**Hand-over note: servo motor for feed and indexing axes**

The customer builds packaging and transfer machines. He needs a brushless AC servo motor that drives a belt pulley or coupling directly, with fast starts and long holds at standstill. He takes 1,500 a year. Our works cost should stay near €450.

**Performance**
- 2.2 kW, 6,000 rpm on a 460 V drive
- 5.1 N m continuous at standstill, 14 N m peak, both ways
- The drive gives 5.46 A continuously and 15 A at peak
- Belt pull of 450 N on the shaft end, with 20,000 hours of bearing life at full speed
- The axes are horizontal, so no holding brake is needed

**Surroundings**
- 40 °C air, dust and coolant spray: IP65
- His fitters want to check either end for water, whichever way up the motor lies, without dismantling it

**Must fit**
- Flange to IEC FF115: four M8 bolts on a 115 mm circle, 95 j6 pilot, 3 mm high. The bolts go in from the motor's side.
- Hubs for a 19 j6 shaft end, 40 mm long, with a 6 mm key and an M6 draw bolt
- His existing cables, which plug on square to the shaft, side by side. They need bayonet receptacles with 35 mm (power) and 28.5 mm (feedback) shells.
- The drive reads a resolver excited with 7 V at 4 kHz. It also wants a normally closed contact loop, 24 V, that opens when the winding is too hot.

**Room and mass**
- 370 mm long including the shaft
- 140 mm wide, and 165 mm high over the receptacles
- 14 kg at most, so that one fitter can lift it

## Design

**What the axis asks**

At 6,000 rpm, 2.2 kW is 2,200 / 628 = 3.5 N m. Standstill is harder: 5.1 N m from 5.46 A needs 0.93 N m/A with everything hot. The 450 N belt pull sizes the front bearing.

**Torque from a closed body**

1. **Direct drive, no fan.** A reducer would need a motor faster than 6,000 rpm. A shaft fan stands still just when the standstill torque makes its heat. So the body is closed and finned.

2. **Ferrite magnets.** An induction rotor would add its own heat inside a closed body. Rare-earth magnets could halve the 122 mm stack, but 370 mm of room makes that saving worthless here, and they cost roughly ten times as much per kilogram. I take twelve ferrite arcs, 8 mm thick, on a 42 mm steel core: four poles in three rows. Each row is turned 5°, which splits the 15° slot pitch in three and cuts cogging. The price is torque lost with heat.

3. **Magnets held by a glass band.** Each row weighs 4 × 56.2 g. At 6,000 rpm its hoop pull is about 0.225 × 0.025 × 628² / 2π = 353 N. Over 0.5 × 40.4 mm of band that is about 17 MPa, little beside the several hundred that cured glass tape bears. The band measures 59 mm in a 60 mm bore, so the running gap is 0.5 mm.

4. **Winding.** There are 24 slots and 12 coils of 48 turns in 1.06 mm class H wire, at 5.46 / 0.88 = 6.2 A/mm². I estimate 1.17 N m/A cold and 1.01 with the magnets at 100 °C. The cold back-EMF at 6,000 rpm is then about 423 V, which leaves some 37 V of the supply. The end turns lie in three concentric shells with aramid paper between them. The paper begins 10 mm or more beyond the stack, so the knees below it are taped.

5. **Sensing heat.** Two switches that open at 155 °C are buried between coils of the middle phase, with another phase on each face. One pair of contacts thus watches all three.

**Getting heat out and keeping the stator fast**

6. **An extruded housing between two cast bells.** A body cast in one piece would need draft: 1° over 174 mm is 3.0 mm a side, all to be bored away. An extrusion has none and gives six 2.3 mm fins a face. Four coils of about 163 g are 82 m of wire, or 1.61 Ω a phase. Three phases lose 3 × 5.46² × 1.61 = 144 W cold, about 200 W at 120 °C.

7. **Shrink fit.** The stack is 0.18 mm larger than the 100 mm bore, and 0.13 mm at the least. Aluminium outgrows steel by 0.00114 mm per kelvin at this size, so the grip lasts to 20 + 114 = 134 °C. I expect the housing near 100 °C. That burns a hand, so a hot-surface sign sits in the corner next to the nameplate's, and the manual asks for a meshed guard wherever a hand can reach, opened only when cold. A dog-point screw in a notch sets the stator's angle, and a cone-point screw behind the stack holds it against the bore's step.

**Carrying the belt**

8. **Front bearing 6204, located.** The bearing centres are 219 mm apart. With the pull at the very tip, 65.5 mm ahead, the front bearing takes 450 × 284.5 / 219 = 585 N, plus 14 N of rotor. With 12.7 kN of rating that gives 26,000 h. A 6004 on the same shaft would reach only 16,000 h even with the pull at the middle of the seat. A shoulder and circlip hold the inner ring. A screwed plate clamps the outer.

9. **Rear bearing 6203, sliding.** At 100 °C the aluminium outgrows the shaft by about 0.20 mm between bearings. A wave washer takes this up and preloads both bearings with 70 N.

10. **Shaft of C45.** The circlip groove is the weakest place in bending: 450 × 58.5 / 673 mm³ = 39 MPa before the notch effect, and 117 MPa if the notch triples it. C45 bears about 250 MPa in rotating bending. At the keyway, 14 N m gives 11.5 MPa in shear.

**Ends, water and cables**

11. **Gravity-cast bells and cover in A356.** Pressure dies for three castings would cost perhaps €100,000, or €67 a motor in the first year, too much of €450. Milling the front bell from a block cuts most of it to chips. Gravity dies allow the fins, bolt pockets and cored rooms. Bearing seats, spigots and joint faces are then turned.

12. **Screws inside the outline.** Four M6 screws enter from the mounting face, and four M5 lie deep in the rear bell's side ribs. The rear bearing hub reaches 3 mm into the end turns' bore and saves that length.

13. **Sealing.** Each spigot has a 1.5 mm O-ring in a 1.15 mm deep gland, a 23% squeeze. A 20 × 35 × 7 FKM lip seals the shaft. Each receptacle has a flat gasket and bonded washers. Each bell has a plugged opening in all four faces, for the water check. In line with them, four 5 mm holes through the rear web drain the resolver's room.

14. **Leads that can be parted.** The winding and the resolver each end in a latching six-way plug behind the rear web. The receptacles come ready wired, so nobody crimps inside the bell. One lacing keeps the power leads off the turning resolver nut. It must be cut and tied anew at each repair. Earth has its own 2.5 mm² lead and screw.

**How the pieces are made**
- Housing: extruded 6063-T6, sawn, bored, tapped, painted
- Bells and cover: gravity die cast, turned, drilled, painted
- 244 stator sheets: stamped, welded into a stack. The fit needs ±0.015 mm outside, hence a carbide die.
- Shaft: turned, seal track hardened, fits ground
- Rotor core and brass balance plates: turned
- Clamp plate: laser cut. Cleats: turned. Papers and gaskets: cut.
- Bought: magnets, bearings, resolver, seals, receptacles, plugs, switches, screws, hot-surface sign

**Order of assembly**
1. Weld the stack, line the slots, draw in the coils with their wedges phase by phase, lace and varnish.
2. Fit the dog screw, heat the housing to 200 °C and lower the stator in. Set the stop screw.
3. Clamp the front bearing in its bell. Build, band, magnetise and balance the rotor, then press the bell onto it and fit the circlip through the seal's seat.
4. Pass the winding's plug through the rear bell's window and screw that bell on.
5. Guide the rotor in from the front and screw up.
6. Fit resolver, receptacles, earth, plugs and lacing. Set the resolver by turning its stator under three cleats.
7. Fit cover, inspection plugs, shaft seal, nameplate and hot-surface sign.

For service, the cover alone opens the resolver and both lead plugs. Two notches take a blade to lift it off its O-ring.

**Check against the brief**
- 2.2 kW and 6,000 rpm at 460 V: to be tested. The 37 V that the cold back-EMF leaves must cover the winding's own drop and a low mains, so full speed has to be tried cold too. Before that, the drop must be worked out and his lowest mains asked for. If 37 V is too little, the drive has to weaken the field.
- 5.1 N m at standstill: 1.01 × 5.46 = 5.5 N m with magnets at 100 °C, and I estimate 5.2 N m at 120 °C. A 114 mm stack would give 5.13 and 4.9 N m, a miss if they run that hot. To be tested.
- 14 N m peak: not shown. At 100 °C, 1.01 × 15 is about 15 N m, and I estimate that saturation leaves 14.7 N m. A 114 mm stack would leave 13.7 N m, a miss, so the last 8 mm of stack are what ferrite costs. With magnets at 120 °C the peak is 13.7 × 4.9 / 5.13 × 122 / 114 = 14.0 N m, with nothing to spare, so both torques have to be tested hot. If either falls short, the stack must grow. There are 25 mm of length left, but each millimetre adds about 3.5 V of cold back-EMF and some 50 g.
- 450 N and 20,000 h: fatigue life met, 26,000 h with the pull at the tip. How long the grease in the sealed bearings lasts at this speed and heat is to be tested. It must first be worked out from the maker's charts, and a high-temperature grease ordered if the standard one won't last.
- No brake: met, none fitted. Two power contacts stay free.
- IP65 at 40 °C: to be tested. The stator's two screw holes rely on thread lock and the nameplate over them.
- Water check at both ends: met with the receptacles up or to the side, once water stands about 6 mm deep in the housing. Holes above and below alone would lie at half height with the receptacles to the side, so each bell has one in either side too. The resolver's room behind the web has no hole of its own and drains through the web to the same ones. With the receptacles down it is not met yet: their wells lie lower than the drain holes and fill first. They need a filler round the inserts, and what they still hold back has to be tried.
- Flange and pilot: met, four 10 mm holes on 115 mm, open to M8 bolts from behind, and 95 j6, 3 mm high. Resolver: met, made for 7 V at 4 kHz. Thermal loop: met, two normally closed 115 V switches in series. Cables: the shells are met, 35 and 28.5 mm, but the contact layout must be compared with his plugs. The pad's slope leans them 1.9° from square, but over a 23 mm shell that is 23 × 0.033 = 0.8 mm, and each plug follows its shell.
- Shaft end: met, 19 j6 with 40 mm of hub seat, a 6 N9 keyway and an M6 thread. The shoulder behind it keeps a hub off the pilot, so the tip stands 43.5 mm out of the mounting face. With the tip 3.4 mm further in, only 36.6 mm would be seat, and a 40 mm hub would stand past the tip.
- Length: met, 345 of 370 mm over the cover's screw heads. Width: met, 124 of 140 mm. Height: met, about 145 of 165 mm.
- 14 kg: about 13.2 kg by estimate, to be weighed.
- €450: not costed. Ferrite, the extrusion and gravity dies serve it. The carbide die and the 122 mm stack work against it.

**Open points**

- Holding up release: the filler round the receptacles' inserts, the tests of both torques hot, full speed cold, IP65, the bearings' grease and the wells' water, the weighing and the costing, and the customer's word on his mains and plugs

design.py (build123d, millimetres) builds the pieces and their assembly, and ends with product, the parts list, where each made piece names the folder of its shop programs. Its other words: bodies: what moves as one, the first standing still; joins: how the copies of a body hold; joints: a tree, each at 0 in the pose drawn; flexible: thin and springy; cables: drawn only; order: each copy with the way it comes from, and how far; show: about six seconds of the product at work; stands: false if it is held, hung or bolted down; mounted: what a wall, door or bench holds; in_place: wound, tied or threaded where it sits; carries: the load of its use; yearly: how many are made in a year; spec: the ratings, loads, sizes and flows of such a product; drives: what moves each axis; tolerances: datums, sizes and fits that matter, by piece. Part 1 of 2:

FILE: design.py
import functools
import math

from build123d import *


# Pieces are built with the motor's axis along Z, the mounting face at Z = 0 and the connector side toward +Y.

# Stations along the axis
SHAFT_TIP = -43.5
HUB_SHOULDER = -3.5  # stands ahead of the pilot, so that a hub drawn home clears the bell
FRONT_JOINT = 54.5
REAR_JOINT = 228.5
COVER_JOINT = 293
BODY_LENGTH = 300.9
LEAD_IN = 0.5

# Flange, IEC FF115
FLANGE_HALF = 62
FLANGE_T = 11.2
FLANGE_CORNER = 22.22
BOLT_CIRCLE = 115
BOLT_HOLE = 10
PILOT_D = 95
PILOT_H = 3
RECESS_D = 82.5
RECESS_FLOOR = -1

# Finned section
HALF = 60.5  # axis to a finned face
RIB_OUT = 32.5  # middle of a face to the outer flank of a rib
HOLLOW_R = 27
GROOVES = 7
FIN_PITCH = 5.9
GROOVE_W = 3.6
TUBE_R = 55
EDGE_R = 0.5
RIB_IN = (GROOVES - 1) / 2 * FIN_PITCH + GROOVE_W / 2
HOLLOW_CENTRE = (HALF + RIB_OUT) / math.sqrt(2) + math.sqrt(HOLLOW_R**2 - (HALF - RIB_OUT) ** 2 / 2)
GROOVE_X = [(k - (GROOVES - 1) / 2) * FIN_PITCH for k in range(GROOVES)]

# Front bell
FRONT_RIB_OUT = 33.8  # at the back of the flange
FRONT_GROOVE = [(10.5, 61.6, 0.6), (13, 59.6, 1.8), (18, 57.8, 2.1), (57.5, 55.5, 3.05)]  # station, height of the floor, width
FIN_END = 52
POCKET_R = 9.3  # room for the head of an M8 mounting bolt
POCKET_RAMP = (43, 51.5)
CAST_R = 2
RIB_EDGE_R = 1.2
FRONT_ROOM = (44.3, 46.4)  # radius at the hub and at the mouth
FRONT_FLARE = [(44.5, 42), (46, 46)]  # past the bolt pockets the room widens round the end turns
FRONT_HUB_R = 29
FRONT_WALL = 8
FRONT_WEB_W = 11  # four webs carry the hub
HUB_FACE_R = 37.7  # centres the clamp plate
SEAL_D = 35
SEAL_W = 7
SEAL_SEAT = 9.5
SEAL_BACK_D = 30
FRONT_RELIEF = (41, 2.5)  # diameter and depth in front of the bearing
STOCK = 1.5  # on the machined faces of the castings

# Rear bell
REAR_HALF = 58.4
REAR_RIB_OUT = 31.8
REAR_TUBE_R = 54.3
REAR_GROOVE_W = (3.2, 3.7)  # at root and tip; the fins keep their thickness to the rear
PAD_HALF = (50, 48.5)  # at the joint and at the cover
PAD_EDGE_R = 1.5
PAD_END_R = 1
PAD_END_FROM = 36  # the round on the pad's rear edge runs out above the ribs
REAR_ROOM = (46.8, 45.8)  # radius at the mouth and at the web
REAR_HUB = (26, 234.5)  # radius and face
WEB = (246, 256)
WEB_BORE = 33
DRAIN = (5, 42.3)  # holes through the web, in line with the inspection plugs: diameter and distance from the axis
WINDOW = (22, 16)  # lets the winding's plug through
WINDOW_R = 36
WINDOW_ANGLE = 45
SLEEVE = (0.95, 12)  # lines the window: wall and length
WELL_DEPTH = 32
EARTH_AT = (36, -4)
LUG = (8, 1.6, 4.2, 14)  # earth lug: palm's width and thickness, tube, stud to the tube's end
LOCK_WASHER = (7.6, 1.5, 0.9)  # DIN 127 B M4: outside, section, thickness
PAD_SLOPE = math.degrees(math.atan((HALF - REAR_HALF) / (COVER_JOINT - REAR_JOINT)))

# Spigots, with radial grooves for O-rings of 1.5 cord
FRONT_BORE = 99
STATOR_BORE = 100
COVER_BORE = 90
SPIGOT_L = 7
SPIGOT_PLAY = 0.04
SPIGOT_LEAD = (0.5, 1.2)  # radial and axial
CORD = 1.5
GLAND_DEPTH = 1.15
GLAND_W = 2.15
GLAND_FROM = 2

# Cover
COVER_R = 55
COVER_WALL = 6
COVER_ROOM_R = 41
COVER_SCREW_R = 50.5
COVER_SCREW_START = 30
SEAT_W = 12.4
SEAT_FLOOR = 298
PRY_NOTCH = (10, 1.5)  # width and depth; two in the joint face take a blade

# Screws: the bells' screws lie in the ribs
RIB_SCREW = (53.2, 26)
CORNERS = ((1, 1), (-1, 1), (-1, -1), (1, -1))
FRONT_SINK = (11, 11)  # counterbore diameter and depth
REAR_SINK = (9, 35)
FRONT_SCREWS = [tuple(Vector(RIB_SCREW).rotate(Axis.Z, 90 * k))[:2] for k in range(4)]
REAR_SCREWS = [(i * RIB_SCREW[0], j * RIB_SCREW[1]) for i, j in CORNERS]
PITCH = {3: 0.5, 4: 0.7, 5: 0.8, 6: 1.0}
CLEAR = {3: 3.4, 4: 4.5, 5: 5.5, 6: 6.6}
TAP_DEPTH = {3: 7.5, 4: 10.5, 5: 12.5, 6: 13.5}
DRILL_PAST = 3  # pitches of drilled hole under a blind thread

# Inspection plugs, 1/16-27 NPT to ASME B1.20.1. The taper tap stops at gauge depth, inside the wall
PLUG_D = 7.6  # midway down the tapped hole, which is 7.9 at its mouth; the taper is drawn parallel
PLUG_PITCH = 0.941
PLUG_TAPER = "1:16"
PLUG_DRILL = 6.35
PLUG_L = 7.9
FRONT_PLUGS = [(23, angle, 60) for angle in (0, 180, 90, 270)]  # station, angle from the top, axis to the plug's face
REAR_PLUGS = [(240, 0, 60.6), (240, 180, 59), (240, 90, 59), (240, 270, 59)]
PLUG_DEPTH = 40  # the holes end this far from the axis

# Receptacles: shell, flange, screw spacing, well in the pad
SOCKET_STATION = 266.8
SOCKET_X = 25.4
POWER = dict(x=SOCKET_X, shell=35, flange=40, holes=31.8, well=29, ring=8.5, pin=2.4)
SIGNAL = dict(x=-SOCKET_X, shell=28.5, flange=34.5, holes=27, well=24, ring=6.5, pin=1.6)
SOCKET_FLANGE_T = 4.5
SOCKET_H = 22.8
SOCKET_WALL = 1.8
SOCKET_STUB = 7
SOCKET_RING_H = 10.8
STUD_H = 15.6
CONTACTS = 8
CONTACT_SPAN = (-11, 16)
INSERT_TOP = 7
INSERT_FOOT = -13  # shrouds the crimp barrels
BARREL_WALL = 0.4
EARTH_CONTACT = 0
BRIDGE = (5, 0.8)  # bonds the power receptacle's shell to its earth contact: width and thickness
GASKET_T = 1
GASKET_FITTED = 0.85
GASKET_RIM = 1.2
WASHER = (9, 3.2, 0.8)
WASHER_RUBBER = (8.4, 0.8)  # bonded under the washer, as fitted

# Couplers under the cover, each a keyed six-way plug and its socket, for the leads of winding and resolver: contact pitch, mated length, place, and the way that the plug points
WINDING_COUPLER = dict(pitch=4.2, length=28, r=34.2, angle=270, way=1)
RESOLVER_COUPLER = dict(pitch=3, length=22, r=34, angle=160, way=-1)
COUPLER_FOOT = 5  # lifts the leads over the screw heads
COUPLER_WALL = 0.6
COUPLER_SHROUD = 0.8
COUPLER_EAR = (9, 2.5, 5)  # width, thickness, socket to screw
COUPLER_CATCH = 0.7
COUPLER_LATCH_T = 1

# A lacing keeps the power receptacle's leads off the turning nut: it ties them to the winding's leads and to the winding's plug
BUNDLE_D = 7
BUNDLE_STEP = 2.2  # from phase lead to phase lead, in two rows of three
BUNDLE_THIN = 2.6  # the bundle's middle to the switches' leads, which lie in the grooves of each row
LEAD_TIE = (36, -10, 270)  # radius, angle and station
PLUG_TIE = 5  # from the coupler's middle

# Nameplate
LABEL_ANGLE = 45
LABEL_FROM = 153
LABEL_L = 63
LABEL_ARC = 60
LABEL_T = 0.3
HOT_SIGN = (135, 28)  # angle and length; it lies in the next corner, level with the nameplate

# Stator: 24 slots, 4 poles
STACK_FROM = 80.5
SHEET_T = 0.5
SHEETS = 244
STACK_L = SHEETS * SHEET_T
STACK_TO = STACK_FROM + STACK_L
STACK_MID = STACK_FROM + STACK_L / 2
SHRINK_FIT = 0.18  # 0.13 at the least, which grips to 134 C; the housing runs near 100 C
GAP_BORE = 60
SLOTS = 24
SLOT_PITCH = 360 / SLOTS
TOOTH_W = 2.8
SLOT_MOUTH = 2.2
SLOT_FROM = 31.3
SLOT_TO = 45
SLOT_R = 1.5
SEAM_GROOVE_R = 1
NOTCH = (4, 48.4)  # width and floor: it slides over a dog point in the housing, which clocks the stator as it goes in
DOG_SCREW = (5, 8, 3.5, 2.5)  # ISO 4028: thread, length, the dog's diameter and length
DOG_AT = (NOTCH[1] + 0.3, LABEL_ANGLE, 193)  # radius, angle and station of its point, under the nameplate
STOP_SCREW = (5, 6, 1.2)  # ISO 4027: thread, length, flat of the cone, which wedges the stack against the housing's step
STOP_BEHIND = 1.6  # the stack's rear face to the screw's axis
STOP_AT = ((STATOR_BORE + SHRINK_FIT + STOP_SCREW[2]) / 2 - STOP_BEHIND, LABEL_ANGLE + 4, STACK_TO + STOP_BEHIND)
PAPER_T = 0.25
LINER_CUFF = 3
WEDGE_T = 0.35
WEDGE_LAP = 3.5  # the wedge's legs lie inside the liner's, so that the way from wire to iron is this long

# Winding, with its end turns measured beyond the stack
# A coil has 42 mm2 of copper; its bundle has 85 mm2 in the slot and 69 or more in the end turns
POLES = 4
COIL_SPAN = 5 * SLOT_PITCH
PHASES = {"U": (0, 39.7, 43, 14), "V": (4, 35.6, 39.4, 16.5), "W": (8, 31, 35.3, 18.5)}  # first slot; inner and outer radius of its shell of end turns; foot of the arch
END_TURN = 35
END_TURN_R = 15
LEG = (15.5, 44.5)  # a leg's edges, in degrees from the middle of its coil
# Neighbouring sides cross at their knees, one inside and one outside: radius and near edge of the knee's two arcs
INNER_KNEE = ((31, 24), (38, 31))
OUTER_KNEE = ((40, 31), (46, 26))
KNEE_AT = 6.5
SPREAD_AT = 10
BULGE = 2  # an outer leg stands off by this until the phase paper begins
PAPER_TO = END_TURN + 1.5
PAPER_FROM = {"W": SPREAD_AT, "V": SPREAD_AT + BULGE, "U": SPREAD_AT + 2 * BULGE}  # a band of paper lies round each phase's shell
PAPER_PLAY = 0.025
LACE = (2, 0.3)  # width and thickness
LACES = 12
# The switches are buried in the gaps between the coils of V, with U on one face and W on the other, so that each feels all three phases
SWITCH = (9, 3.6)
SWITCH_ANGLES = (45, 315)
SPLICE = (3.6, 10)
STAR_ANGLE = 135

# Rotor
CORE_D = 42
CORE_BORE = 24
CORE_FIT = 0.045
MAGNET_D = 58
MAGNET_ARC = 82  # with Br 0.45 T and 192 turns a phase: 1.17 N m/A at 20 C, 1.01 at 100 C
MAGNET_ROWS = 3
MAGNET_L = STACK_L / MAGNET_ROWS - 0.3  # three of the longest still go in between the plates
MAGNET_SKEW = 5
BOND_LINE = 0.05
BAND_T = 0.5
BAND_LAP = 3
PLATE_T = 5

# Bearings: bore, outside, width, inner ring's outside
FRONT_BEARING = (20, 47, 14, 28.6)
REAR_BEARING = (17, 40, 12, 24.4)
JOURNAL_FIT = 0.006  # the middle of k5
FLOAT_PLAY = 0.017  # the middle of G6, in which the rear bearing slides
FRONT_BEARING_AT = 15
REAR_BEARING_AT = 235
FRONT_SHOULDER = FRONT_BEARING_AT + FRONT_BEARING[2]
HUB_FACE = FRONT_SHOULDER - 0.15  # the outer ring stands proud, and the clamp plate springs down on it with about 1 kN
CLAMP_PLATE = (75, 41, 3)
CLAMP_SCREW_R = 33
WAVE = (39.6, 33.2, 0.5, 1.9)  # outside, bore, sheet, working height; it is 3.55 high when free
SHIM = (40, 28, 0.5)  # DIN 988, keeps the wave washer off the aluminium
WAVE_SEAT = REAR_BEARING_AT + REAR_BEARING[2] + WAVE[3] + SHIM[2]
CLIP_GROOVE = (19, 1.3)  # DIN 471 20 x 1.2
CLIP_T = 1.2

# Resolver, size 21
RESOLVER_AT = 253
RESOLVER_L = 25
RESOLVER_FLANGE = (52.4, 4)
RESOLVER_PLAY = 0.02
RESOLVER_BODY_D = 48
RESOLVER_ROTOR_D = 32
RESOLVER_BORE = 12.7
CLEAT_R = 31.5
CLEAT_HEAD = (14, 2)
CLEAT_FOOT = (10, 0.8)
CLEAT_START = 90

# Shaft: end 19 j6 to IEC 60072, with an M6 centre thread and a DIN 6885 keyway 6 N9, whose key goes in with the hub
SHAFT_D = 19
KEY_W = 5.99
KEY_L = 30.7
KEY_FLOOR = 15.45 - SHAFT_D / 2
END_THREAD = 16.5
END_SINK = 7.5
COLLAR_D = 28
NECK_D = 22
SPACER_D = 16
NUT_THREAD = (12, 1)
NUT_RELIEF = (10.4, 2)
SHAFT_END = 286
REAR_CENTRE = 4  # for turning and grinding
CORE_SEAT = (STACK_FROM - PLATE_T, STACK_TO + PLATE_T + 1)
KEY_ANGLE = 120

BASE = (Align.CENTER, Align.CENTER, Align.MIN)
TOP = (Align.CENTER, Align.CENTER, Align.MAX)


def between(a, b, z, z0, z1):
    """A size that tapers from a at z0 to b at z1."""
    return a + (b - a) * (z - z0) / (z1 - z0)


def polar(r, angle, z=0):
    return Vector(r, 0, z).rotate(Axis.Z, angle)


def turned(points, rounds=()):
    """A solid of revolution from (radius, z) corners; rounds: (corner's number, radius)."""
    with BuildPart() as part:
        with BuildSketch(Plane.XZ) as section:
            Polygon(*points, align=None)
            for k, radius in rounds:
                fillet(section.vertices().sort_by_distance((*points[k], 0))[0], radius)
        revolve(axis=Axis.Z)
    return part.part


def ring(outside, bore, z0, z1, edge=0):
    a, b = bore / 2, outside / 2
    if not edge:
        return turned([(a, z0), (b, z0), (b, z1), (a, z1)])
    return turned([(a + edge, z0), (b - edge, z0), (b, z0 + edge), (b, z1 - edge), (b - edge, z1), (a + edge, z1), (a, z1 - edge), (a, z0 + edge)])


def tapped(size, depth=None):
    """A blind tapped hole from z = 0 downward, with the drill's run-on and point."""
    depth = depth or TAP_DEPTH[size]
    core, drilled = (size - PITCH[size]) / 2, depth + DRILL_PAST * PITCH[size]
    return turned([(0, 0), (size / 2, 0), (size / 2, -depth), (core, -depth), (core, -drilled), (0, -drilled - 0.6 * core)])


def spigot_line(bore, z, way):
    """The outside of a spigot from its shoulder at z to its end: O-ring groove and lead-in."""
    r = (bore - SPIGOT_PLAY) / 2
    floor = bore / 2 - GLAND_DEPTH
    line = [(r, 0), (r, GLAND_FROM), (floor, GLAND_FROM), (floor, GLAND_FROM + GLAND_W), (r, GLAND_FROM + GLAND_W), (r, SPIGOT_L - SPIGOT_LEAD[1]), (r - SPIGOT_LEAD[0], SPIGOT_L)]
    return [(a, z + way * b) for a, b in line]


def cross_section(half, rib, edge=EDGE_R):
    """The body's outline without its grooves: four faces and four hollow corners."""
    with BuildSketch() as section:
        with BuildLine():
            for k in range(4):
                a, b, c = (Vector(p).rotate(Axis.Z, 90 * k) for p in ((half, -rib), (half, rib), (rib, half)))
                Line(a, b)
                RadiusArc(b, c, HOLLOW_R)
        make_face()
        fillet(section.vertices(), edge)
    return section.sketch


def comb(tube, tip, root_w, tip_w, tip_r, root_r, over=8):
    """The air between the two ribs of the +Y face: grooves down to the tube, round fins that end at tip."""
    with BuildSketch() as air:
        corners = []
        for x in GROOVE_X:
            corners += [(x - tip_w / 2, tip), *[(u, math.sqrt(tube**2 - u**2)) for u in (x - root_w / 2, x + root_w / 2)], (x + tip_w / 2, tip)]
        flare = (tip_w - root_w) / 2 * over / (tip - corners[1][1])
        Polygon((corners[0][0] - flare, tip + over), *corners[1:-1], (corners[-1][0] + flare, tip + over), align=None)
        fillet([v for v in air.vertices() if v.Y < tip - 0.1], root_r)
        fillet([v for v in air.vertices() if abs(v.Y - tip) < 1e-6], tip_r)
    return air.sketch


def housing_section():
    with BuildSketch() as section:
        add(cross_section(HALF, RIB_OUT))
        with PolarLocations(0, 4):
            add(comb(TUBE_R, HALF, GROOVE_W, GROOVE_W, EDGE_R, 1), mode=Mode.SUBTRACT)
        fillet([v for v in section.vertices() if abs(min(abs(v.X), abs(v.Y)) - RIB_IN) < 1e-4 and max(abs(v.X), abs(v.Y)) > HALF - 1e-4], EDGE_R)
    return section.sketch


def set_screw_place(r, angle, z):
    """The point of a screw in the housing's wall, with Z pointing outward."""
    return Rot(0, 0, angle) * Location((r, 0, z), (0, 90, 0))


def make_housing():
    with BuildPart() as housing:
        with BuildSketch(Plane.XY.offset(FRONT_JOINT)):
            add(housing_section())
        extrude(amount=REAR_JOINT - FRONT_JOINT)
        front, rear = FRONT_BORE / 2, STATOR_BORE / 2  # the step between them stops the stator
        add(turned([(0, FRONT_JOINT), (front + LEAD_IN, FRONT_JOINT), (front, FRONT_JOINT + LEAD_IN), (front, STACK_FROM), (rear, STACK_FROM),
                    (rear, REAR_JOINT - LEAD_IN), (rear + LEAD_IN, REAR_JOINT), (0, REAR_JOINT)]), mode=Mode.SUBTRACT)
        with Locations(*[Location((x, y, FRONT_JOINT), (180, 0, 0)) for x, y in FRONT_SCREWS]):
            add(tapped(6), mode=Mode.SUBTRACT)
        with Locations(*[(x, y, REAR_JOINT) for x, y in REAR_SCREWS]):
            add(tapped(5), mode=Mode.SUBTRACT)
        with Locations(set_screw_place(*DOG_AT), set_screw_place(*STOP_AT)):
            Cylinder(DOG_SCREW[0] / 2, 2 * DOG_SCREW[1], align=BASE, mode=Mode.SUBTRACT)
    return housing.part


def front_groove(x):
    """One round-bottomed groove of the front bell's +Y face, which runs out toward the flange."""
    with BuildPart() as groove:
        for z, floor, width in FRONT_GROOVE:
            r, top = width / 2, FLANGE_HALF + 1
            flare = 0.05 * (top - floor - r)
            with BuildSketch(Plane.XY.offset(z)):
                with BuildLine():
                    ThreePointArc((x - r, floor + r), (x, floor), (x + r, floor + r))
                    Polyline((x + r, floor + r), (x + r + flare, top), (x - r - flare, top), (x - r, floor + r))
                make_face()
        loft(ruled=True)
    return groove.part


def fin_relief():
    """The gap between the rounded ends of the front bell's fins and the housing."""
    end = FRONT_JOINT + 2 * STOCK
    with BuildPart() as relief:
        with BuildSketch(Plane.YZ):
            with BuildLine():
                Polyline((HALF + 1.5, FIN_END - 5.5), (HALF + 1.5, end), (HALF - 12, end), (HALF - 12, FIN_END), (HALF - 3, FIN_END))
                RadiusArc((HALF - 3, FIN_END), (HALF + 0.4, FIN_END - 3.6), 3.7)
                Line((HALF + 0.4, FIN_END - 3.6), (HALF + 1.5, FIN_END - 5.5))
            make_face()
        extrude(amount=GROOVE_X[-1], both=True)
        add(turned([(0, FIN_END - 8), (TUBE_R + 0.8, FIN_END - 8), (TUBE_R + 0.2, end), (0, end)]), mode=Mode.SUBTRACT)
    return relief.part


def bolt_pocket(reach=20):
    """The scoop behind a mounting hole, for a hole on +X."""
    r = BOLT_CIRCLE / 2
    with BuildPart() as pocket:
        with BuildSketch(Plane.XY.offset(FLANGE_T)):
            with BuildLine():
                arc = CenterArc((r, 0), POCKET_R, 95, 170)
                out = reach * math.tan(math.radians(5))
                Polyline(arc @ 1, arc @ 1 + (reach, -out), arc @ 0 + (reach, out), arc @ 0)
            make_face()
        extrude(amount=FRONT_JOINT - FLANGE_T)
        fillet(pocket.edges().group_by(Axis.Z)[0].sort_by(Axis.X)[:3], CAST_R)
        with BuildSketch(Plane.XZ):
            Polygon((r - POCKET_R - 1, 0), (r + reach, 0), (r + reach, POCKET_RAMP[1] + 1), (r + 1, POCKET_RAMP[1]), (r - POCKET_R - 1, POCKET_RAMP[0]), align=None)
        extrude(amount=2 * POCKET_R, both=True, mode=Mode.INTERSECT)
    return pocket.part


def front_corner():
    """The hollow corner behind the flange, between the +X and +Y faces."""
    with BuildPart() as corner:
        for z in (FLANGE_T, FRONT_JOINT + 2 * STOCK):
            rib = between(FRONT_RIB_OUT, RIB_OUT, z, FLANGE_T, FRONT_JOINT)
            with BuildSketch(Plane.XY.offset(z)):
                with Locations((rib, rib)):
                    RectangleRounded(2.2 * HOLLOW_R, 2.2 * HOLLOW_R, between(HOLLOW_R - 2, HOLLOW_R, z, FLANGE_T, FRONT_JOINT), align=Align.MIN)
        loft(ruled=True)
        fillet(corner.edges().group_by(Axis.Z)[0], CAST_R)
    return corner.part


@functools.cache
def front_skin(stock=0, pockets=True):
    """The front bell's outside as the die forms it, with stock on both ends."""
    with BuildPart() as skin:
        for z in (-stock, FRONT_JOINT + stock):
            half = between(FLANGE_HALF, HALF, z, 0, FRONT_JOINT)
            with BuildSketch(Plane.XY.offset(z)):
                RectangleRounded(2 * half, 2 * half, FLANGE_CORNER)
        loft(ruled=True)
        with PolarLocations(0, 4):
            add(front_corner(), mode=Mode.SUBTRACT)
        fillet([e for e in skin.edges() if e.center().Z > FLANGE_T and max(abs(e.center().X), abs(e.center().Y)) > HALF + 0.3], RIB_EDGE_R)
        with PolarLocations(0, 4):
            add([front_groove(x) for x in GROOVE_X], mode=Mode.SUBTRACT)
        with PolarLocations(0, 4):
            add(fin_relief(), mode=Mode.SUBTRACT)
        if pockets:
            with PolarLocations(0, 4, 45):
                add(bolt_pocket(), mode=Mode.SUBTRACT)
    return skin.part


@functools.cache
def front_room():
    """The cored inside of the front bell: the room for the end turns and four bays between the hub's webs."""
    floor, mouth = HUB_FACE + STOCK, FRONT_JOINT + SPIGOT_L + 2 * STOCK
    with BuildPart() as room:
        with BuildSketch(Plane.XY.offset(floor + CAST_R + 1)) as bays:
            Circle(FRONT_ROOM[0] - 0.5)
            Circle(FRONT_HUB_R, mode=Mode.SUBTRACT)
            for angle in (45, -45):
                Rectangle(2 * HALF, FRONT_WEB_W, rotation=angle, mode=Mode.SUBTRACT)
            fillet(bays.vertices(), 4)
        extrude(amount=FRONT_WALL - floor - CAST_R - 1, taper=2)
        fillet(room.edges().group_by(Axis.Z)[0], CAST_R)
        add(turned([(0, floor), (FRONT_ROOM[0], floor), *FRONT_FLARE, (FRONT_ROOM[1], mouth), (0, mouth)], [(k, CAST_R) for k in (1, 2, 3)]))
    return room.part


def front_bore_line():
    """The front bell's bore from the hub's face to the seal's shoulder."""
    r, relief = FRONT_BEARING[1] / 2, FRONT_BEARING_AT - FRONT_RELIEF[1]
    return [(r + LEAD_IN, HUB_FACE), (r, HUB_FACE - LEAD_IN), (r, FRONT_BEARING_AT), (FRONT_RELIEF[0] / 2, FRONT_BEARING_AT), (FRONT_RELIEF[0] / 2, relief),
            (SEAL_BACK_D / 2, relief), (SEAL_BACK_D / 2, SEAL_SEAT)]


def radial(z, angle):
    """A place on the axis whose Z points outward, at an angle from the top."""
    return Rot(0, 0, angle) * Location((0, 0, z), (-90, 0, 0))


def plug_thread_end(face):
    return face - PLUG_L - DRILL_PAST * PLUG_PITCH


def plug_hole(z, angle, face):
    """An inspection hole: the thread ends in the wall, and only the tap drill goes through."""
    thread, drill, end, out = PLUG_D / 2, PLUG_DRILL / 2, plug_thread_end(face), FLANGE_HALF + 2
    return radial(z, angle) * turned([(0, PLUG_DEPTH), (drill, PLUG_DEPTH), (drill, end), (thread, end), (thread, out), (0, out)])


def make_front_bell():
    with BuildPart() as bell:
        add(front_skin())
        pilot, recess = PILOT_D / 2, RECESS_D / 2
        add(turned([(0, 0), (pilot, 0), (pilot, LEAD_IN - PILOT_H), (pilot - LEAD_IN, -PILOT_H), (recess, -PILOT_H), (recess - 0.5, RECESS_FLOOR), (0, RECESS_FLOOR)], [(5, CAST_R)]))
        add(turned([(0, FRONT_JOINT), *spigot_line(FRONT_BORE, FRONT_JOINT, 1), (0, FRONT_JOINT + SPIGOT_L)]))
        add(front_room(), mode=Mode.SUBTRACT)
        seal = SEAL_D / 2
        add(turned([(0, HUB_FACE + 2 * STOCK), (HUB_FACE_R, HUB_FACE + 2 * STOCK), (HUB_FACE_R, HUB_FACE), *front_bore_line(), (seal, SEAL_SEAT),
                    (seal, RECESS_FLOOR + 1), (seal + 0.4, RECESS_FLOOR), (0, RECESS_FLOOR)]), mode=Mode.SUBTRACT)
        with PolarLocations(BOLT_CIRCLE / 2, 4, 45):
            Cylinder(BOLT_HOLE / 2, FLANGE_T + 1, align=BASE, mode=Mode.SUBTRACT)
        with Locations(*[Location((x, y, 0), (180, 0, 0)) for x, y in FRONT_SCREWS]):
            CounterBoreHole(CLEAR[6] / 2, FRONT_SINK[0] / 2, FRONT_SINK[1], FRONT_JOINT + 1)
        with Locations((0, 0, HUB_FACE)), PolarLocations(CLAMP_SCREW_R, 4, 45):
            add(tapped(4), mode=Mode.SUBTRACT)
        add([plug_hole(*plug) for plug in FRONT_PLUGS], mode=Mode.SUBTRACT)
    return bell.part


def plug_relief(z, angle, over=8):
    """The gap in two fins of a face of the rear bell, round its inspection plug."""
    r, floor = PLUG_D / 2 + 0.7, TUBE_R - 0.5
    return radial(z, angle) * turned([(0, floor), (r, floor), (r + 0.03 * over, floor + over), (0, floor + over)])


def rear_size(at_joint, at_cover, z):
    return between(at_joint, at_cover, z, REAR_JOINT, COVER_JOINT)


def rear_grooves(over=8):
    """The air between the ribs of a finned face of the rear bell, drawn toward +Y, as a side slide forms it."""
    with BuildPart() as grooves:
        for z in (REAR_JOINT - 2 * STOCK, COVER_JOINT + 2 * STOCK):
            with BuildSketch(Plane.XY.offset(z)):
                add(comb(rear_size(TUBE_R + 0.2, REAR_TUBE_R, z), rear_size(HALF - 0.1, REAR_HALF - 0.8, z), REAR_GROOVE_W[0], REAR_GROOVE_W[1], 0.9, 1.2, over))
        loft(ruled=True)
    return grooves.part


@functools.cache
def rear_skin(stock=0):
    """The rear bell's outside as the die forms it, with stock on both ends and on the pad."""
    ends = (REAR_JOINT - stock, COVER_JOINT + stock)
    with BuildPart() as skin:
        for z in ends:
            with BuildSketch(Plane.XY.offset(z)) as section:
                top, wide = rear_size(HALF, REAR_HALF, z), rear_size(*PAD_HALF, z)
                add(cross_section(top, rear_size(RIB_OUT, REAR_RIB_OUT, z), 0.8))
                Rectangle(2 * wide, top + stock, align=(Align.CENTER, Align.MIN))
                corners = [v for v in section.vertices() if abs(abs(v.X) - wide) < 1e-4]
                fillet(corners, PAD_EDGE_R)
        loft(ruled=True)
        with PolarLocations(0, 3, 90, 270):
            add(rear_grooves(), mode=Mode.SUBTRACT)
        add([plug_relief(z, angle) for z, angle, _ in REAR_PLUGS[1:]], mode=Mode.SUBTRACT)
    return skin.part


def rear_room():
    """The cored room in front of the rear bell's web, round the bearing hub."""
    mouth, hub = REAR_JOINT - SPIGOT_L - 2 * STOCK, REAR_HUB[1] - STOCK
    return turned([(0, mouth), (REAR_ROOM[0], mouth), (REAR_ROOM[1], WEB[0]), (REAR_HUB[0] + 0.5, WEB[0]), (REAR_HUB[0], hub), (0, hub)], [(2, CAST_R), (3, CAST_R)])


def rear_bearing_line():
    r = (REAR_BEARING[1] + FLOAT_PLAY) / 2
    return [(r + LEAD_IN, REAR_HUB[1]), (r, REAR_HUB[1] + LEAD_IN), (r, WAVE_SEAT), (WEB_BORE / 2, WAVE_SEAT), (WEB_BORE / 2, RESOLVER_AT)]


def resolver_room_line(stock=0):
    r, seat = COVER_BORE / 2, (RESOLVER_FLANGE[0] + RESOLVER_PLAY) / 2
    return [(r + LEAD_IN, COVER_JOINT), (r, COVER_JOINT - 1.2), (r, WEB[1]), (seat + LEAD_IN, WEB[1]), (seat - stock, WEB[1] - LEAD_IN - stock), (seat - stock, RESOLVER_AT + stock)]


def window_place(z):
    """The middle of the window, with X along its length."""
    return Location(polar(WINDOW_R, WINDOW_ANGLE, z), WINDOW_ANGLE + 90)


def coupler_place(plug):
    """The middle of a plug and its socket on the web, with X toward the plug."""
    return Location(polar(plug["r"], plug["angle"], WEB[1]), plug["angle"] + 90 * plug["way"])


def coupler_screw_at(plug):
    return (coupler_place(plug) * Pos(-plug["length"] / 2 - COUPLER_EAR[2], 0)).position


def web_screws():
    return [(*EARTH_AT, WEB[1]), *(polar(CLEAT_R, CLEAT_START + 120 * k, WEB[1]) for k in range(3)), coupler_screw_at(WINDING_COUPLER), coupler_screw_at(RESOLVER_COUPLER)]


def pad_end():
    """Half the width and the height of the pad where the round on its rear edge begins."""
    z = COVER_JOINT - PAD_END_R
    return rear_size(*PAD_HALF, z), rear_size(HALF, REAR_HALF, z)


def pad_end_round(over=0.01):
    """What the round takes off the pad's rear edge."""
    wide, top = pad_end()
    with BuildPart() as block:
        with BuildSketch(Plane.XY.offset(COVER_JOINT)):
            RectangleRounded(2 * (wide + over), 2 * (top + over), PAD_EDGE_R)
        extrude(amount=-2 * PAD_END_R)
        fillet(block.edges().group_by(Axis.Z)[-1], PAD_END_R)
    with BuildPart() as edge:
        with Locations((0, PAD_END_FROM, COVER_JOINT - PAD_END_R)):
            Box(2 * HALF, HALF, 2 * PAD_END_R, align=(Align.CENTER, Align.MIN, Align.MIN))
        add(block.part, mode=Mode.SUBTRACT)
    return edge.part


def on_pad(x, z=SOCKET_STATION):
    """A place on the connector pad: Z stands square to it, Y points to the drive end."""
    return Location((x, rear_size(HALF, REAR_HALF, z), z), (PAD_SLOPE - 90, 0, 0))


def socket_screws(socket):
    return [(i * socket["holes"] / 2, j * socket["holes"] / 2) for i, j in CORNERS]


def make_rear_bell():
    with BuildPart() as bell:
        add(rear_skin())
        add(pad_end_round(), mode=Mode.SUBTRACT)
        add(turned([(0, REAR_JOINT), *spigot_line(STATOR_BORE, REAR_JOINT, -1), (0, REAR_JOINT - SPIGOT_L)]))
        add(rear_room(), mode=Mode.SUBTRACT)
        hub = REAR_HUB[0] + 2
        add(turned([(0, REAR_HUB[1] - 2 * STOCK), (hub, REAR_HUB[1] - 2 * STOCK), (hub, REAR_HUB[1]), *rear_bearing_line(), *resolver_room_line()[::-1], (0, COVER_JOINT)]), mode=Mode.SUBTRACT)
        with Locations(*[(x, y, COVER_JOINT) for x, y in REAR_SCREWS]):
            CounterBoreHole(CLEAR[5] / 2, REAR_SINK[0] / 2, REAR_SINK[1], COVER_JOINT - REAR_JOINT + 1)
        with Locations((0, 0, COVER_JOINT)), PolarLocations(COVER_SCREW_R, 3, COVER_SCREW_START):
            add(tapped(5), mode=Mode.SUBTRACT)
        with Locations(*web_screws()):
            Cylinder(2, WEB[1] - WEB[0] + CAST_R, align=TOP, mode=Mode.SUBTRACT)
        with Locations((0, 0, WEB[1])), PolarLocations(DRAIN[1], 4):
            Cylinder(DRAIN[0] / 2, WEB[1] - WEB[0] + CAST_R, align=TOP, mode=Mode.SUBTRACT)
        with BuildSketch(Plane(window_place(WEB[1]))):
            SlotOverall(*WINDOW)
        extrude(amount=WEB[0] - WEB[1] - CAST_R, mode=Mode.SUBTRACT)
        for socket in (POWER, SIGNAL):
            with Locations(on_pad(socket["x"])):
                r = socket["well"] / 2
                add(turned([(0, 0), (r + LEAD_IN, 0), (r, -LEAD_IN), (r, -WELL_DEPTH), (0, -WELL_DEPTH)]), mode=Mode.SUBTRACT)
                with Locations(*socket_screws(socket)):
                    add(tapped(3), mode=Mode.SUBTRACT)
        add([plug_hole(*plug) for plug in REAR_PLUGS], mode=Mode.SUBTRACT)
    return bell.part


@functools.cache
def cover_skin(stock=0):
    """The cover's plate as the die forms it, with its three screw seats."""
    with BuildPart() as seat:
        with BuildSketch(Plane.XY.offset(SEAT_FLOOR)):
            SlotCenterPoint((COVER_SCREW_R + 6, 0), (COVER_SCREW_R, 0), SEAT_W - 0.6)
        extrude(amount=BODY_LENGTH - SEAT_FLOOR + 1, taper=-6)
        fillet(seat.edges().group_by(Axis.Z)[0], 0.8)
    with BuildPart() as skin:
        add(turned([(0, COVER_JOINT - stock), (COVER_R + 0.04 * stock, COVER_JOINT - stock), (COVER_R - 0.3, BODY_LENGTH), (0, BODY_LENGTH)]))
        with PolarLocations(0, 3, COVER_SCREW_START):
            add(seat.part, mode=Mode.SUBTRACT)
        fillet([e for e in skin.edges() if SEAT_FLOOR + 1 < e.center().Z < BODY_LENGTH - 0.5 and math.hypot(e.center().X, e.center().Y) > COVER_R - 0.5 and e.length < 4], 1.2)
        fillet(skin.edges().group_by(Axis.Z)[-1], 0.8)
    return skin.part


def make_cover():
    with BuildPart() as cover:
        add(cover_skin())
        add(turned([(0, COVER_JOINT), *spigot_line(COVER_BORE, COVER_JOINT, -1), (0, COVER_JOINT - SPIGOT_L)]))
        add(ring(2 * COVER_ROOM_R, 0, COVER_JOINT - SPIGOT_L, BODY_LENGTH - COVER_WALL), mode=Mode.SUBTRACT)
        with Locations((0, 0, SEAT_FLOOR)), PolarLocations(COVER_SCREW_R, 3, COVER_SCREW_START):
            Hole(CLEAR[5] / 2, SEAT_FLOOR - COVER_JOINT + 1)
        with Locations((0, 0, COVER_JOINT)), PolarLocations(COVER_R, 2):
            Cylinder(PRY_NOTCH[0] / 2, PRY_NOTCH[1], align=BASE, mode=Mode.SUBTRACT)
    return cover.part


# The shaft's steps from the drive end: diameter, from, to
SHAFT_STEPS = [
    (SHAFT_D, SHAFT_TIP, HUB_SHOULDER),
    (FRONT_BEARING[0] + JOURNAL_FIT, HUB_SHOULDER, FRONT_SHOULDER),
    (COLLAR_D, FRONT_SHOULDER, CORE_SEAT[0]),
    (CORE_BORE + CORE_FIT, *CORE_SEAT),
    (NECK_D, CORE_SEAT[1], REAR_BEARING_AT),
    (REAR_BEARING[0] + JOURNAL_FIT, REAR_BEARING_AT, REAR_BEARING_AT + REAR_BEARING[2]),
    (SPACER_D, REAR_BEARING_AT + REAR_BEARING[2], RESOLVER_AT),
    (RESOLVER_BORE - 0.01, RESOLVER_AT, RESOLVER_AT + RESOLVER_L - 1),
    (NUT_THREAD[0], RESOLVER_AT + RESOLVER_L - 1, SHAFT_END),
]


def shaft_line(steps, way):
    """The outline of steps that rise from a free end, each with its lead-in; way: 1 from the drive end, -1 from the rear."""
    line = []
    for d, *ends in steps:
        start, end = ends[::way]
        lead = 0.8 if d in (SHAFT_D, NUT_THREAD[0]) else 0.3
        line += [(d / 2 - lead, start), (d / 2, start + way * (lead if lead > 0.5 else 1)), (d / 2, end)]
    return line


def make_shaft():
    with BuildPart() as shaft:
        collar = [(COLLAR_D / 2, z) for z in SHAFT_STEPS[2][1:]]
        add(turned([(0, SHAFT_TIP), *shaft_line(SHAFT_STEPS[:2], 1), *collar, *shaft_line(SHAFT_STEPS[:2:-1], -1)[::-1], (0, SHAFT_END)]))
        add(ring(COLLAR_D, CLIP_GROOVE[0], FRONT_BEARING_AT - CLIP_GROOVE[1], FRONT_BEARING_AT), mode=Mode.SUBTRACT)
        add(ring(COLLAR_D, NUT_RELIEF[0], SHAFT_STEPS[-1][1], SHAFT_STEPS[-1][1] + NUT_RELIEF[1]), mode=Mode.SUBTRACT)
        with Locations(Location((0, 0, SHAFT_TIP), (180, 0, 0))):
            add(tapped(6, END_THREAD), mode=Mode.SUBTRACT)
            Cone(0, END_SINK / 2, END_SINK / 2 / math.tan(math.radians(30)), align=TOP, mode=Mode.SUBTRACT)
        with Locations((0, 0, SHAFT_END)):
            Cone(0, REAR_CENTRE / 2, REAR_CENTRE / 2 / math.tan(math.radians(30)), align=TOP, mode=Mode.SUBTRACT)
        with BuildSketch(Plane.XZ.offset(-KEY_FLOOR)):
            SlotCenterPoint((0, SHAFT_TIP), (0, SHAFT_TIP + KEY_L), KEY_W)
        extrude(amount=-SHAFT_D / 2, mode=Mode.SUBTRACT)
    return shaft.part


def make_rotor_core():
    with BuildPart() as core:
        add(ring(CORE_D, CORE_BORE, 0, STACK_L, LEAD_IN))
    return core.part


def make_balance_plate():
    with BuildPart() as plate:
        add(ring(MAGNET_D, CORE_BORE, 0, PLATE_T, LEAD_IN))
    return plate.part


def make_magnet():
    with BuildPart() as magnet:
        with BuildSketch(Plane.XZ):
            with Locations((CORE_D / 2 + BOND_LINE, 0)):
                Rectangle((MAGNET_D - CORE_D) / 2 - BOND_LINE, MAGNET_L, align=Align.MIN)
        revolve(axis=Axis.Z, revolution_arc=MAGNET_ARC)
        chamfer(magnet.edges().filter_by(Axis.Z).sort_by(lambda e: math.hypot(e.center().X, e.center().Y))[-2:], 1.5)  # eases the flux toward a sine
    return magnet.part


def make_rotor_band():
    with BuildPart() as band:
        add(ring(MAGNET_D + 2 * BAND_T, MAGNET_D, -BAND_LAP, STACK_L + BAND_LAP))
    return band.part


def slot_angle(k):
    return (k - 0.5) * SLOT_PITCH


def slot_half(u, inset=0):
    """Half the width of a slot at u from the axis, between parallel teeth."""
    a = math.radians(SLOT_PITCH / 2)
    return u * math.tan(a) - (TOOTH_W / 2 + inset) / math.cos(a)


def slot_body(inset=0, start=SLOT_FROM):
    """A slot on +X without its mouth, less inset on flanks and floor."""
    end = SLOT_TO - inset
    with BuildSketch() as slot:
        Polygon((start, -slot_half(start, inset)), (end, -slot_half(end, inset)), (end, slot_half(end, inset)), (start, slot_half(start, inset)), align=None)
        fillet(slot.vertices().group_by(Axis.X)[-1], SLOT_R - inset)
    return slot.sketch


def make_stator_stack():
    """The welded sheets, drawn as one body."""
    with BuildPart() as stack:
        with BuildSketch():
            Circle((STATOR_BORE + SHRINK_FIT) / 2)
            Circle(GAP_BORE / 2, mode=Mode.SUBTRACT)
            with PolarLocations(0, SLOTS, slot_angle(0)):
                add(slot_body(), mode=Mode.SUBTRACT)
            with PolarLocations(SLOT_FROM - 1, SLOTS, slot_angle(0)):
                Rectangle(3, SLOT_MOUTH, mode=Mode.SUBTRACT)
            with PolarLocations(STATOR_BORE / 2, 4, SLOT_PITCH):
                Circle(SEAM_GROOVE_R, mode=Mode.SUBTRACT)  # take the weld seams
            with PolarLocations(NOTCH[1], 1, LABEL_ANGLE):
                Rectangle(3, NOTCH[0], align=(Align.MIN, Align.CENTER), mode=Mode.SUBTRACT)  # also clocks the sheets on the stacking bar
        extrude(amount=STACK_L)
    return stack.part


def make_slot_liner():
    with BuildPart() as liner:
        with BuildSketch(Plane.XY.offset(-LINER_CUFF)):
            add(slot_body())
            add(slot_body(PAPER_T, SLOT_FROM - 1), mode=Mode.SUBTRACT)
        extrude(amount=STACK_L + 2 * LINER_CUFF)
    return liner.part


def wedge_cup(inset=0, end=SLOT_FROM + WEDGE_LAP):
    """The outline of a wedge in its liner on +X, less inset on its back and legs."""
    start, flank = SLOT_FROM + inset, PAPER_T + inset
    with BuildSketch() as cup:
        Polygon((start, -slot_half(start, flank)), (end, -slot_half(end, flank)), (end, slot_half(end, flank)), (start, slot_half(start, flank)), align=None)
        fillet(cup.vertices().group_by(Axis.X)[0], 2 * WEDGE_T - inset)
    return cup.sketch


def make_slot_wedge():
    with BuildPart() as wedge:
        with BuildSketch(Plane.XY.offset(-LINER_CUFF)):
            add(wedge_cup())
            add(wedge_cup(WEDGE_T, SLOT_TO), mode=Mode.SUBTRACT)
        extrude(amount=STACK_L + 2 * LINER_CUFF)
    return wedge.part


def coil_leg(phase, side):
    """A coil's way from its slot to its shell; side: 1 anticlockwise of the coil's middle, -1 clockwise."""
    inner, outer = PHASES[phase][1:3]
    outside = phase == "U" or (phase == "V" and side > 0)

    def in_slot(r):
        half = math.degrees(math.asin(slot_half(r, PAPER_T + WEDGE_T / 2) / r))
        return r, COIL_SPAN / 2 - half, COIL_SPAN / 2 + half

    def shell(bulge=0):
        return [(r + bulge, *LEG) for r in (inner, outer)]

    levels = {LINER_CUFF + 0.2: [in_slot(SLOT_FROM + 2 * WEDGE_T), in_slot(SLOT_TO - 2 * PAPER_T)],
              KNEE_AT: [(*arc, LEG[1]) for arc in (OUTER_KNEE if outside else INNER_KNEE)],
              SPREAD_AT: shell(BULGE * outside)}
    if outside:
        levels[PAPER_FROM[phase] - BULGE] = shell(BULGE)
    levels[PAPER_FROM[phase]] = shell()
    with BuildPart() as leg:
        for beyond, arcs in levels.items():
            with BuildSketch(Plane.XY.offset(STACK_L / 2 + beyond)):
                with BuildLine():
                    a, b = [ThreePointArc(*[polar(r, side * angle) for angle in (near, (near + far) / 2, far)]) for r, near, far in arcs]
                    Line(a @ 0, b @ 0)
                    Line(a @ 1, b @ 1)
                make_face()
        loft(ruled=True)
    return leg.part


def make_coil(phase):
    """48 turns as one bundle, about the middle of the stack: two sides in their slots, and two end turns, taped at the knees."""
    (_, inner, outer, foot), start = PHASES[phase], PAPER_FROM[phase]
    with BuildPart() as arch:
        with BuildSketch(Plane.XZ.rotated((0, 0, -LEG[1]))):
            with Locations((inner, STACK_L / 2 + start)):
                Rectangle(outer - inner, END_TURN - start, align=Align.MIN)
        revolve(axis=Axis.Z, revolution_arc=2 * LEG[1])
        fillet(arch.edges().filter_by(GeomType.LINE).group_by(Axis.Z)[-1], END_TURN_R)
        with BuildSketch():
            Polygon((0, 0), polar(2 * outer, -LEG[0]), polar(2 * outer, LEG[0]), align=None)
        extrude(amount=STACK_L / 2 + foot, mode=Mode.SUBTRACT)
    with BuildSketch() as side:
        add(slot_body(PAPER_T, SLOT_FROM + WEDGE_LAP))
        add(wedge_cup(WEDGE_T))
    with BuildPart() as coil:
        with BuildSketch(), PolarLocations(0, 2, -COIL_SPAN / 2, 2 * COIL_SPAN):
            add(side.sketch)
        extrude(amount=STACK_L / 2 + LINER_CUFF + 0.2)
        add([coil_leg(phase, 1), coil_leg(phase, -1), arch.part])
        mirror(about=Plane.XY)
    return coil.part


def band_size(phase):
    """The inside radius of the band of paper round a phase, and its width."""
    return PHASES[phase][2] + PAPER_PLAY, PAPER_TO - PAPER_FROM[phase]


def make_paper_band(phase):
    """It stands on its outer edge."""
    r, width = band_size(phase)
    with BuildPart() as band:
        add(ring(2 * (r + PAPER_T), 2 * r, 0, width))  # the lap at its seam is left out
    return band.part


def make_lacing():
    """A turn of tape that passes between two liners' cuffs and round all three shells."""
    inner, outer, knee = PHASES["W"][1] - 0.02, band_size("U")[0] + PAPER_T, OUTER_KNEE[1][0]
    with BuildSketch() as held:
        Polygon((inner, 1), (SLOT_TO, 1), (knee, KNEE_AT), (PHASES["U"][2] + BULGE, PAPER_FROM["V"]), (outer, PAPER_FROM["U"]), (outer, PAPER_TO), (inner, PAPER_TO), align=None)
    with BuildPart() as lace:
        with BuildSketch(Plane.XZ):
            add(held.sketch)
            offset(amount=LACE[1])
            add(held.sketch, mode=Mode.SUBTRACT)
        extrude(amount=LACE[0] / 2, both=True)
    return lace.part

def make_thermal_switch():
    """A disc in its insulating cap, on edge."""
    with BuildPart() as switch:
        Cylinder(SWITCH[0] / 2, SWITCH[1], rotation=(0, 90, 0))
        fillet(switch.edges().filter_by(GeomType.CIRCLE), 0.5)
    return switch.part


def make_splice():
    """A closed-end crimp in its sleeve, about the centre of its round end."""
    r = SPLICE[0] / 2
    with BuildPart() as splice:
        Sphere(r)
        Cylinder(r, SPLICE[1] - r, align=BASE)
    return splice.part


def ball_row(bore, outside, width, play=0):
    """The room that a bearing's balls sweep."""
    return Pos(0, 0, width / 2) * Solid.make_torus((bore + outside) / 4, 0.147 * (outside - bore) + play)


def make_bearing_inner(bore, outside, width, shoulder):
    with BuildPart() as inner:
        add(ring(shoulder, bore, 0, width))
        chamfer(inner.edges().filter_by(GeomType.CIRCLE).group_by(SortBy.RADIUS)[0], LEAD_IN)
        add(ball_row(bore, outside, width, 0.03), mode=Mode.SUBTRACT)
    return inner.part


def make_bearing_outer(bore, outside, width, shoulder):
    """With its seals and its balls, which run in the inner ring's groove."""
    lip, rim = shoulder / 2 + 0.1, (shoulder + outside) / 4
    with BuildPart() as outer:
        add(turned([(lip, 0.3), (rim, 0.3), (rim, 0), (outside / 2, 0), (outside / 2, width), (rim, width), (rim, width - 0.3), (lip, width - 0.3)]))
        chamfer(outer.edges().filter_by(GeomType.CIRCLE).group_by(SortBy.RADIUS)[-1], LEAD_IN)
        add(ball_row(bore, outside, width))
    return outer.part


def make_clamp_plate():
    with BuildPart() as plate:
        with BuildSketch():
            Circle(CLAMP_PLATE[0] / 2)
            Circle(CLAMP_PLATE[1] / 2, mode=Mode.SUBTRACT)
            with PolarLocations(CLAMP_SCREW_R, 4, 45):
                Circle(CLEAR[4] / 2, mode=Mode.SUBTRACT)
        extrude(amount=CLAMP_PLATE[2])
    return plate.part


def make_wave_washer():
    outside, bore, sheet, high = WAVE
    wave, turns = (high - sheet) / 2, range(0, 360, 10)
    edges = [Edge.make_spline([polar(d / 2, a, wave + wave * math.cos(math.radians(3 * a))) for a in turns], periodic=True) for d in (bore, outside)]
    with BuildPart() as washer:
        extrude(Face.make_surface_from_curves(*edges), amount=sheet, dir=(0, 0, 1))
    return washer.part


def make_shim():
    with BuildPart() as shim:
        add(ring(SHIM[0] - 0.1, SHIM[1], 0, SHIM[2]))
    return shim.part


def make_circlip():
    inner, back, lug, gap, eye = CLIP_GROOVE[0] / 2, 2.6, 4, 3.6, 2
    across = (gap + lug) / 2
    with BuildPart() as clip:
        with BuildSketch() as flat:
            with Locations((0, 0.2 * back)):
                Circle(inner + 0.8 * back)
            with Locations((-across, -0.6 * inner), (across, -0.6 * inner)):
                Rectangle(lug, inner + lug, align=(Align.CENTER, Align.MAX))
            Circle(inner + lug, mode=Mode.INTERSECT)
            Circle(inner, mode=Mode.SUBTRACT)
            Rectangle(gap, inner + 2 * lug, align=(Align.CENTER, Align.MAX), mode=Mode.SUBTRACT)
            fillet(flat.vertices(), 0.15 * back)
            down = math.sqrt((inner + lug - eye) ** 2 - across**2)
            with Locations((-across, -down), (across, -down)):
                Circle(eye / 2, mode=Mode.SUBTRACT)
        extrude(amount=CLIP_T)
    return clip.part


def make_shaft_seal():
    r, room, w = FRONT_BEARING[0] / 2, (SEAL_D - FRONT_BEARING[0]) / 2, SEAL_W
    case = [(0.93, 0), (1, 0.1), (1, 0.9), (0.93, 1), (0.76, 1), (0.72, 0.95), (0.72, 0.28)]
    lip = [(0.3, 0.28), (0.25, 0.42), (0.3, 0.56), (0.3, 0.76), (0.36, 0.8), (0.36, 0.88), (0.3, 0.95), (0.23, 0.95), (0, 0.72), (0.205, 0.28), (0, 0.1), (0, 0.04), (0.22, 0)]
    with BuildPart() as seal:
        add(turned([(r + a * room, b * w) for a, b in case] + [(r + a * w, b * w) for a, b in lip]))
    return seal.part


def make_o_ring(bore, cord=CORD):
    with BuildPart() as o_ring:
        Torus((bore + cord) / 2, cord / 2)
    return o_ring.part


def make_resolver_stator():
    bore, (flange, thick), body = RESOLVER_ROTOR_D / 2 + 0.4, RESOLVER_FLANGE, RESOLVER_BODY_D / 2
    with BuildPart() as stator:
        add(turned([(bore, 0), (flange / 2 - LEAD_IN, 0), (flange / 2, LEAD_IN), (flange / 2, thick), (body, thick), (body, RESOLVER_L - 1), (body - 1, RESOLVER_L), (bore, RESOLVER_L)]))
    return stator.part


def make_resolver_rotor():
    with BuildPart() as rotor:
        add(ring(RESOLVER_ROTOR_D, RESOLVER_BORE, 0, RESOLVER_L, 0.3))
        add(ring(RESOLVER_ROTOR_D, RESOLVER_ROTOR_D - 6, 10, 13), mode=Mode.SUBTRACT)  # between the rotary transformer and the poles
    return rotor.part


def make_cleat():
    """Its head laps the resolver's flange, and its foot stands by the flange's rim."""
    hole, foot, head = CLEAR[4] / 2, CLEAT_FOOT[0] / 2, CLEAT_HEAD[0] / 2
    with BuildPart() as cleat:
        add(turned([(hole, -CLEAT_FOOT[1]), (foot, -CLEAT_FOOT[1]), (foot, 0), (head, 0), (head, CLEAT_HEAD[1]), (hole, CLEAT_HEAD[1])]))
    return cleat.part


def make_receptacle(socket):
    """A square-flange bayonet shell; z = 0 is the flange's underside."""
    r, bore = socket["shell"] / 2, socket["well"] / 2 - SOCKET_WALL
    with BuildPart() as shell:
        with BuildSketch():
            RectangleRounded(socket["flange"], socket["flange"], 3)
            with Locations(*socket_screws(socket)):
                Circle(CLEAR[3] / 2, mode=Mode.SUBTRACT)
            Circle(bore, mode=Mode.SUBTRACT)
        extrude(amount=SOCKET_FLANGE_T)
        stub = socket["well"] / 2 - 0.2
        add(turned([(bore, -SOCKET_STUB), (stub, -SOCKET_STUB), (stub, 0.5), (r, 0.5), (r, SOCKET_H), (r - 0.6, SOCKET_H), (r - SOCKET_WALL, SOCKET_H - 1.2),
                    (r - SOCKET_WALL, INSERT_TOP), (bore, INSERT_TOP)]))
        with Locations((0, 0, SOCKET_RING_H)):
            Torus(r + 0.4, 0.9, mode=Mode.SUBTRACT)
        with Locations((0, r - SOCKET_WALL, INSERT_TOP)):
            Box(2, 1.8, SOCKET_H - INSERT_TOP - 1.8, align=BASE)  # the key
        with Locations(*stud_places(socket)):
            Cylinder(1.1, 1, align=TOP, mode=Mode.SUBTRACT)
            if socket is SIGNAL:
                Cylinder(1.6, 0.4, align=TOP, mode=Mode.SUBTRACT)  # its studs stand in spot faces
    return shell.part


def stud_places(socket):
    return [Rot(0, 0, 45 + 90 * k) * Location((socket["shell"] / 2, 0, STUD_H), (0, 90, 0)) for k in range(4)]


def contact_places(socket):
    return [polar(socket["ring"], (k + 0.5) * 360 / CONTACTS) for k in range(CONTACTS)]


def make_stud():
    with BuildPart() as stud:
        add(turned([(0, -1), (1.1, -1), (1.1, 1.2), (0, 1.2)], [(2, 0.8)]))
    return stud.part


def make_earth_bridge():
    """In the power receptacle's coordinates: its eye grips the earth contact's barrel, and its end is fast to the bare stub of the shell."""
    angle, stub = (EARTH_CONTACT + 0.5) * 360 / CONTACTS, POWER["well"] / 2 - 0.2
    with BuildPart() as bridge:
        with BuildSketch(Plane.XY.offset(-SOCKET_STUB).rotated((0, 0, angle))):
            SlotCenterPoint((stub, 0), (POWER["ring"], 0), BRIDGE[0])
            Circle(stub, mode=Mode.INTERSECT)
            with Locations((POWER["ring"], 0)):
                Circle(POWER["pin"] / 2 + BARREL_WALL, mode=Mode.SUBTRACT)
        extrude(amount=-BRIDGE[1])
    return bridge.part


def make_insert(socket):
    with BuildPart() as insert:
        with BuildSketch(Plane.XY.offset(INSERT_FOOT)):
            Circle(socket["well"] / 2 - SOCKET_WALL)
        extrude(amount=INSERT_TOP - INSERT_FOOT)
        with Locations((0, 0, INSERT_FOOT)), Locations(*contact_places(socket)):
            Cylinder(socket["pin"] / 2, INSERT_TOP - INSERT_FOOT, align=BASE, mode=Mode.SUBTRACT)
            Cylinder(socket["pin"] / 2 + BARREL_WALL, -SOCKET_STUB - INSERT_FOOT, align=BASE, mode=Mode.SUBTRACT)
        if socket is POWER:
            add(make_earth_bridge(), mode=Mode.SUBTRACT)
    return insert.part


def make_contact(socket):
    r = socket["pin"] / 2
    with BuildPart() as contact:
        add(turned([(0, CONTACT_SPAN[0]), (r + BARREL_WALL, CONTACT_SPAN[0]), (r + BARREL_WALL, -SOCKET_STUB), (r, -SOCKET_STUB), (r, CONTACT_SPAN[1]), (0, CONTACT_SPAN[1])], [(4, 0.7 * r)]))
    return contact.part


def coupler_section(plug):
    """The width and height of a plug, and the height of its middle over the web."""
    wide, high = (n * plug["pitch"] + 2 * COUPLER_WALL for n in (3, 2))
    return wide, high, COUPLER_FOOT + COUPLER_SHROUD + high / 2


def coupler_cavity(plug, end, column, row):
    """The floor of a lead's cavity in the plug (end 1) or the socket (-1); column -1 to 1 counts outward, row is -1 or 1."""
    return Vector(end * (plug["length"] / 2 - 2), -plug["way"] * column * plug["pitch"], coupler_section(plug)[2] + row * plug["pitch"] / 2)


def coupler_cavities(plug, end):
    with BuildPart() as cavities:
        with Locations(*[Location(coupler_cavity(plug, end, column, row), (0, 90 * end, 0)) for column in (-1, 0, 1) for row in (-1, 1)]):
            Cylinder(0.35 * plug["pitch"], 2, align=BASE)
    return cavities.part


def coupler_nose(plug, play=0):
    """It reaches a quarter of the mated length past the middle; a cut corner keys it."""
    wide, high, middle = coupler_section(plug)
    with BuildPart() as nose:
        with BuildSketch(Plane.YZ.offset(-plug["length"] / 4)) as section:
            with Locations((0, middle)):
                Rectangle(wide + 2 * play, high + 2 * play)
            chamfer(section.vertices().group_by(Axis.Y)[0].sort_by(Axis.X)[0], 0.3 * plug["pitch"])
        extrude(amount=0.75 * plug["length"])
    return nose.part


def make_lead_socket(plug):
    """With the catch for the plug's latch, a foot and a screw ear; z = 0 is the web."""
    (wide, high, middle), half = coupler_section(plug), plug["length"] / 2
    top = middle + high / 2 + COUPLER_SHROUD
    with BuildPart() as socket:
        with Locations((-half, 0)):
            Box(1.2 * half, wide + 2 * COUPLER_SHROUD, top, align=(Align.MIN, Align.CENTER, Align.MIN))
        with BuildSketch():
            SlotCenterPoint((-half, 0), (-half - COUPLER_EAR[2], 0), COUPLER_EAR[0])
            with Locations((-half - COUPLER_EAR[2], 0)):
                Circle(CLEAR[4] / 2, mode=Mode.SUBTRACT)
        extrude(amount=COUPLER_EAR[1])
        with BuildSketch(Plane.XZ):
            Polygon((0, top), (0.2 * half, top), (0, top + COUPLER_CATCH), align=None)
        extrude(amount=plug["pitch"] / 2, both=True)
        add([coupler_nose(plug, 0.05), coupler_cavities(plug, -1)], mode=Mode.SUBTRACT)
    return socket.part


def latch_top(plug):
    _, high, middle = coupler_section(plug)
    return middle + high / 2 + COUPLER_SHROUD + COUPLER_CATCH + 0.1 + COUPLER_LATCH_T


def make_lead_plug(plug):
    (_, high, middle), half = coupler_section(plug), plug["length"] / 2
    body, top = middle + high / 2, latch_top(plug)
    hook, arm = body + COUPLER_SHROUD + 0.1, top - COUPLER_LATCH_T
    with BuildPart() as part:
        add(coupler_nose(plug))
        with BuildSketch(Plane.XZ):
            Polygon((half - 2, body), (half, body), (half, top), (-3, top), (-3, arm), (-1, hook), (0, hook), (0, arm), (half - 2, arm), align=None)  # the latch
        extrude(amount=plug["pitch"] / 2, both=True)
        add(coupler_cavities(plug, 1), mode=Mode.SUBTRACT)
    return part.part
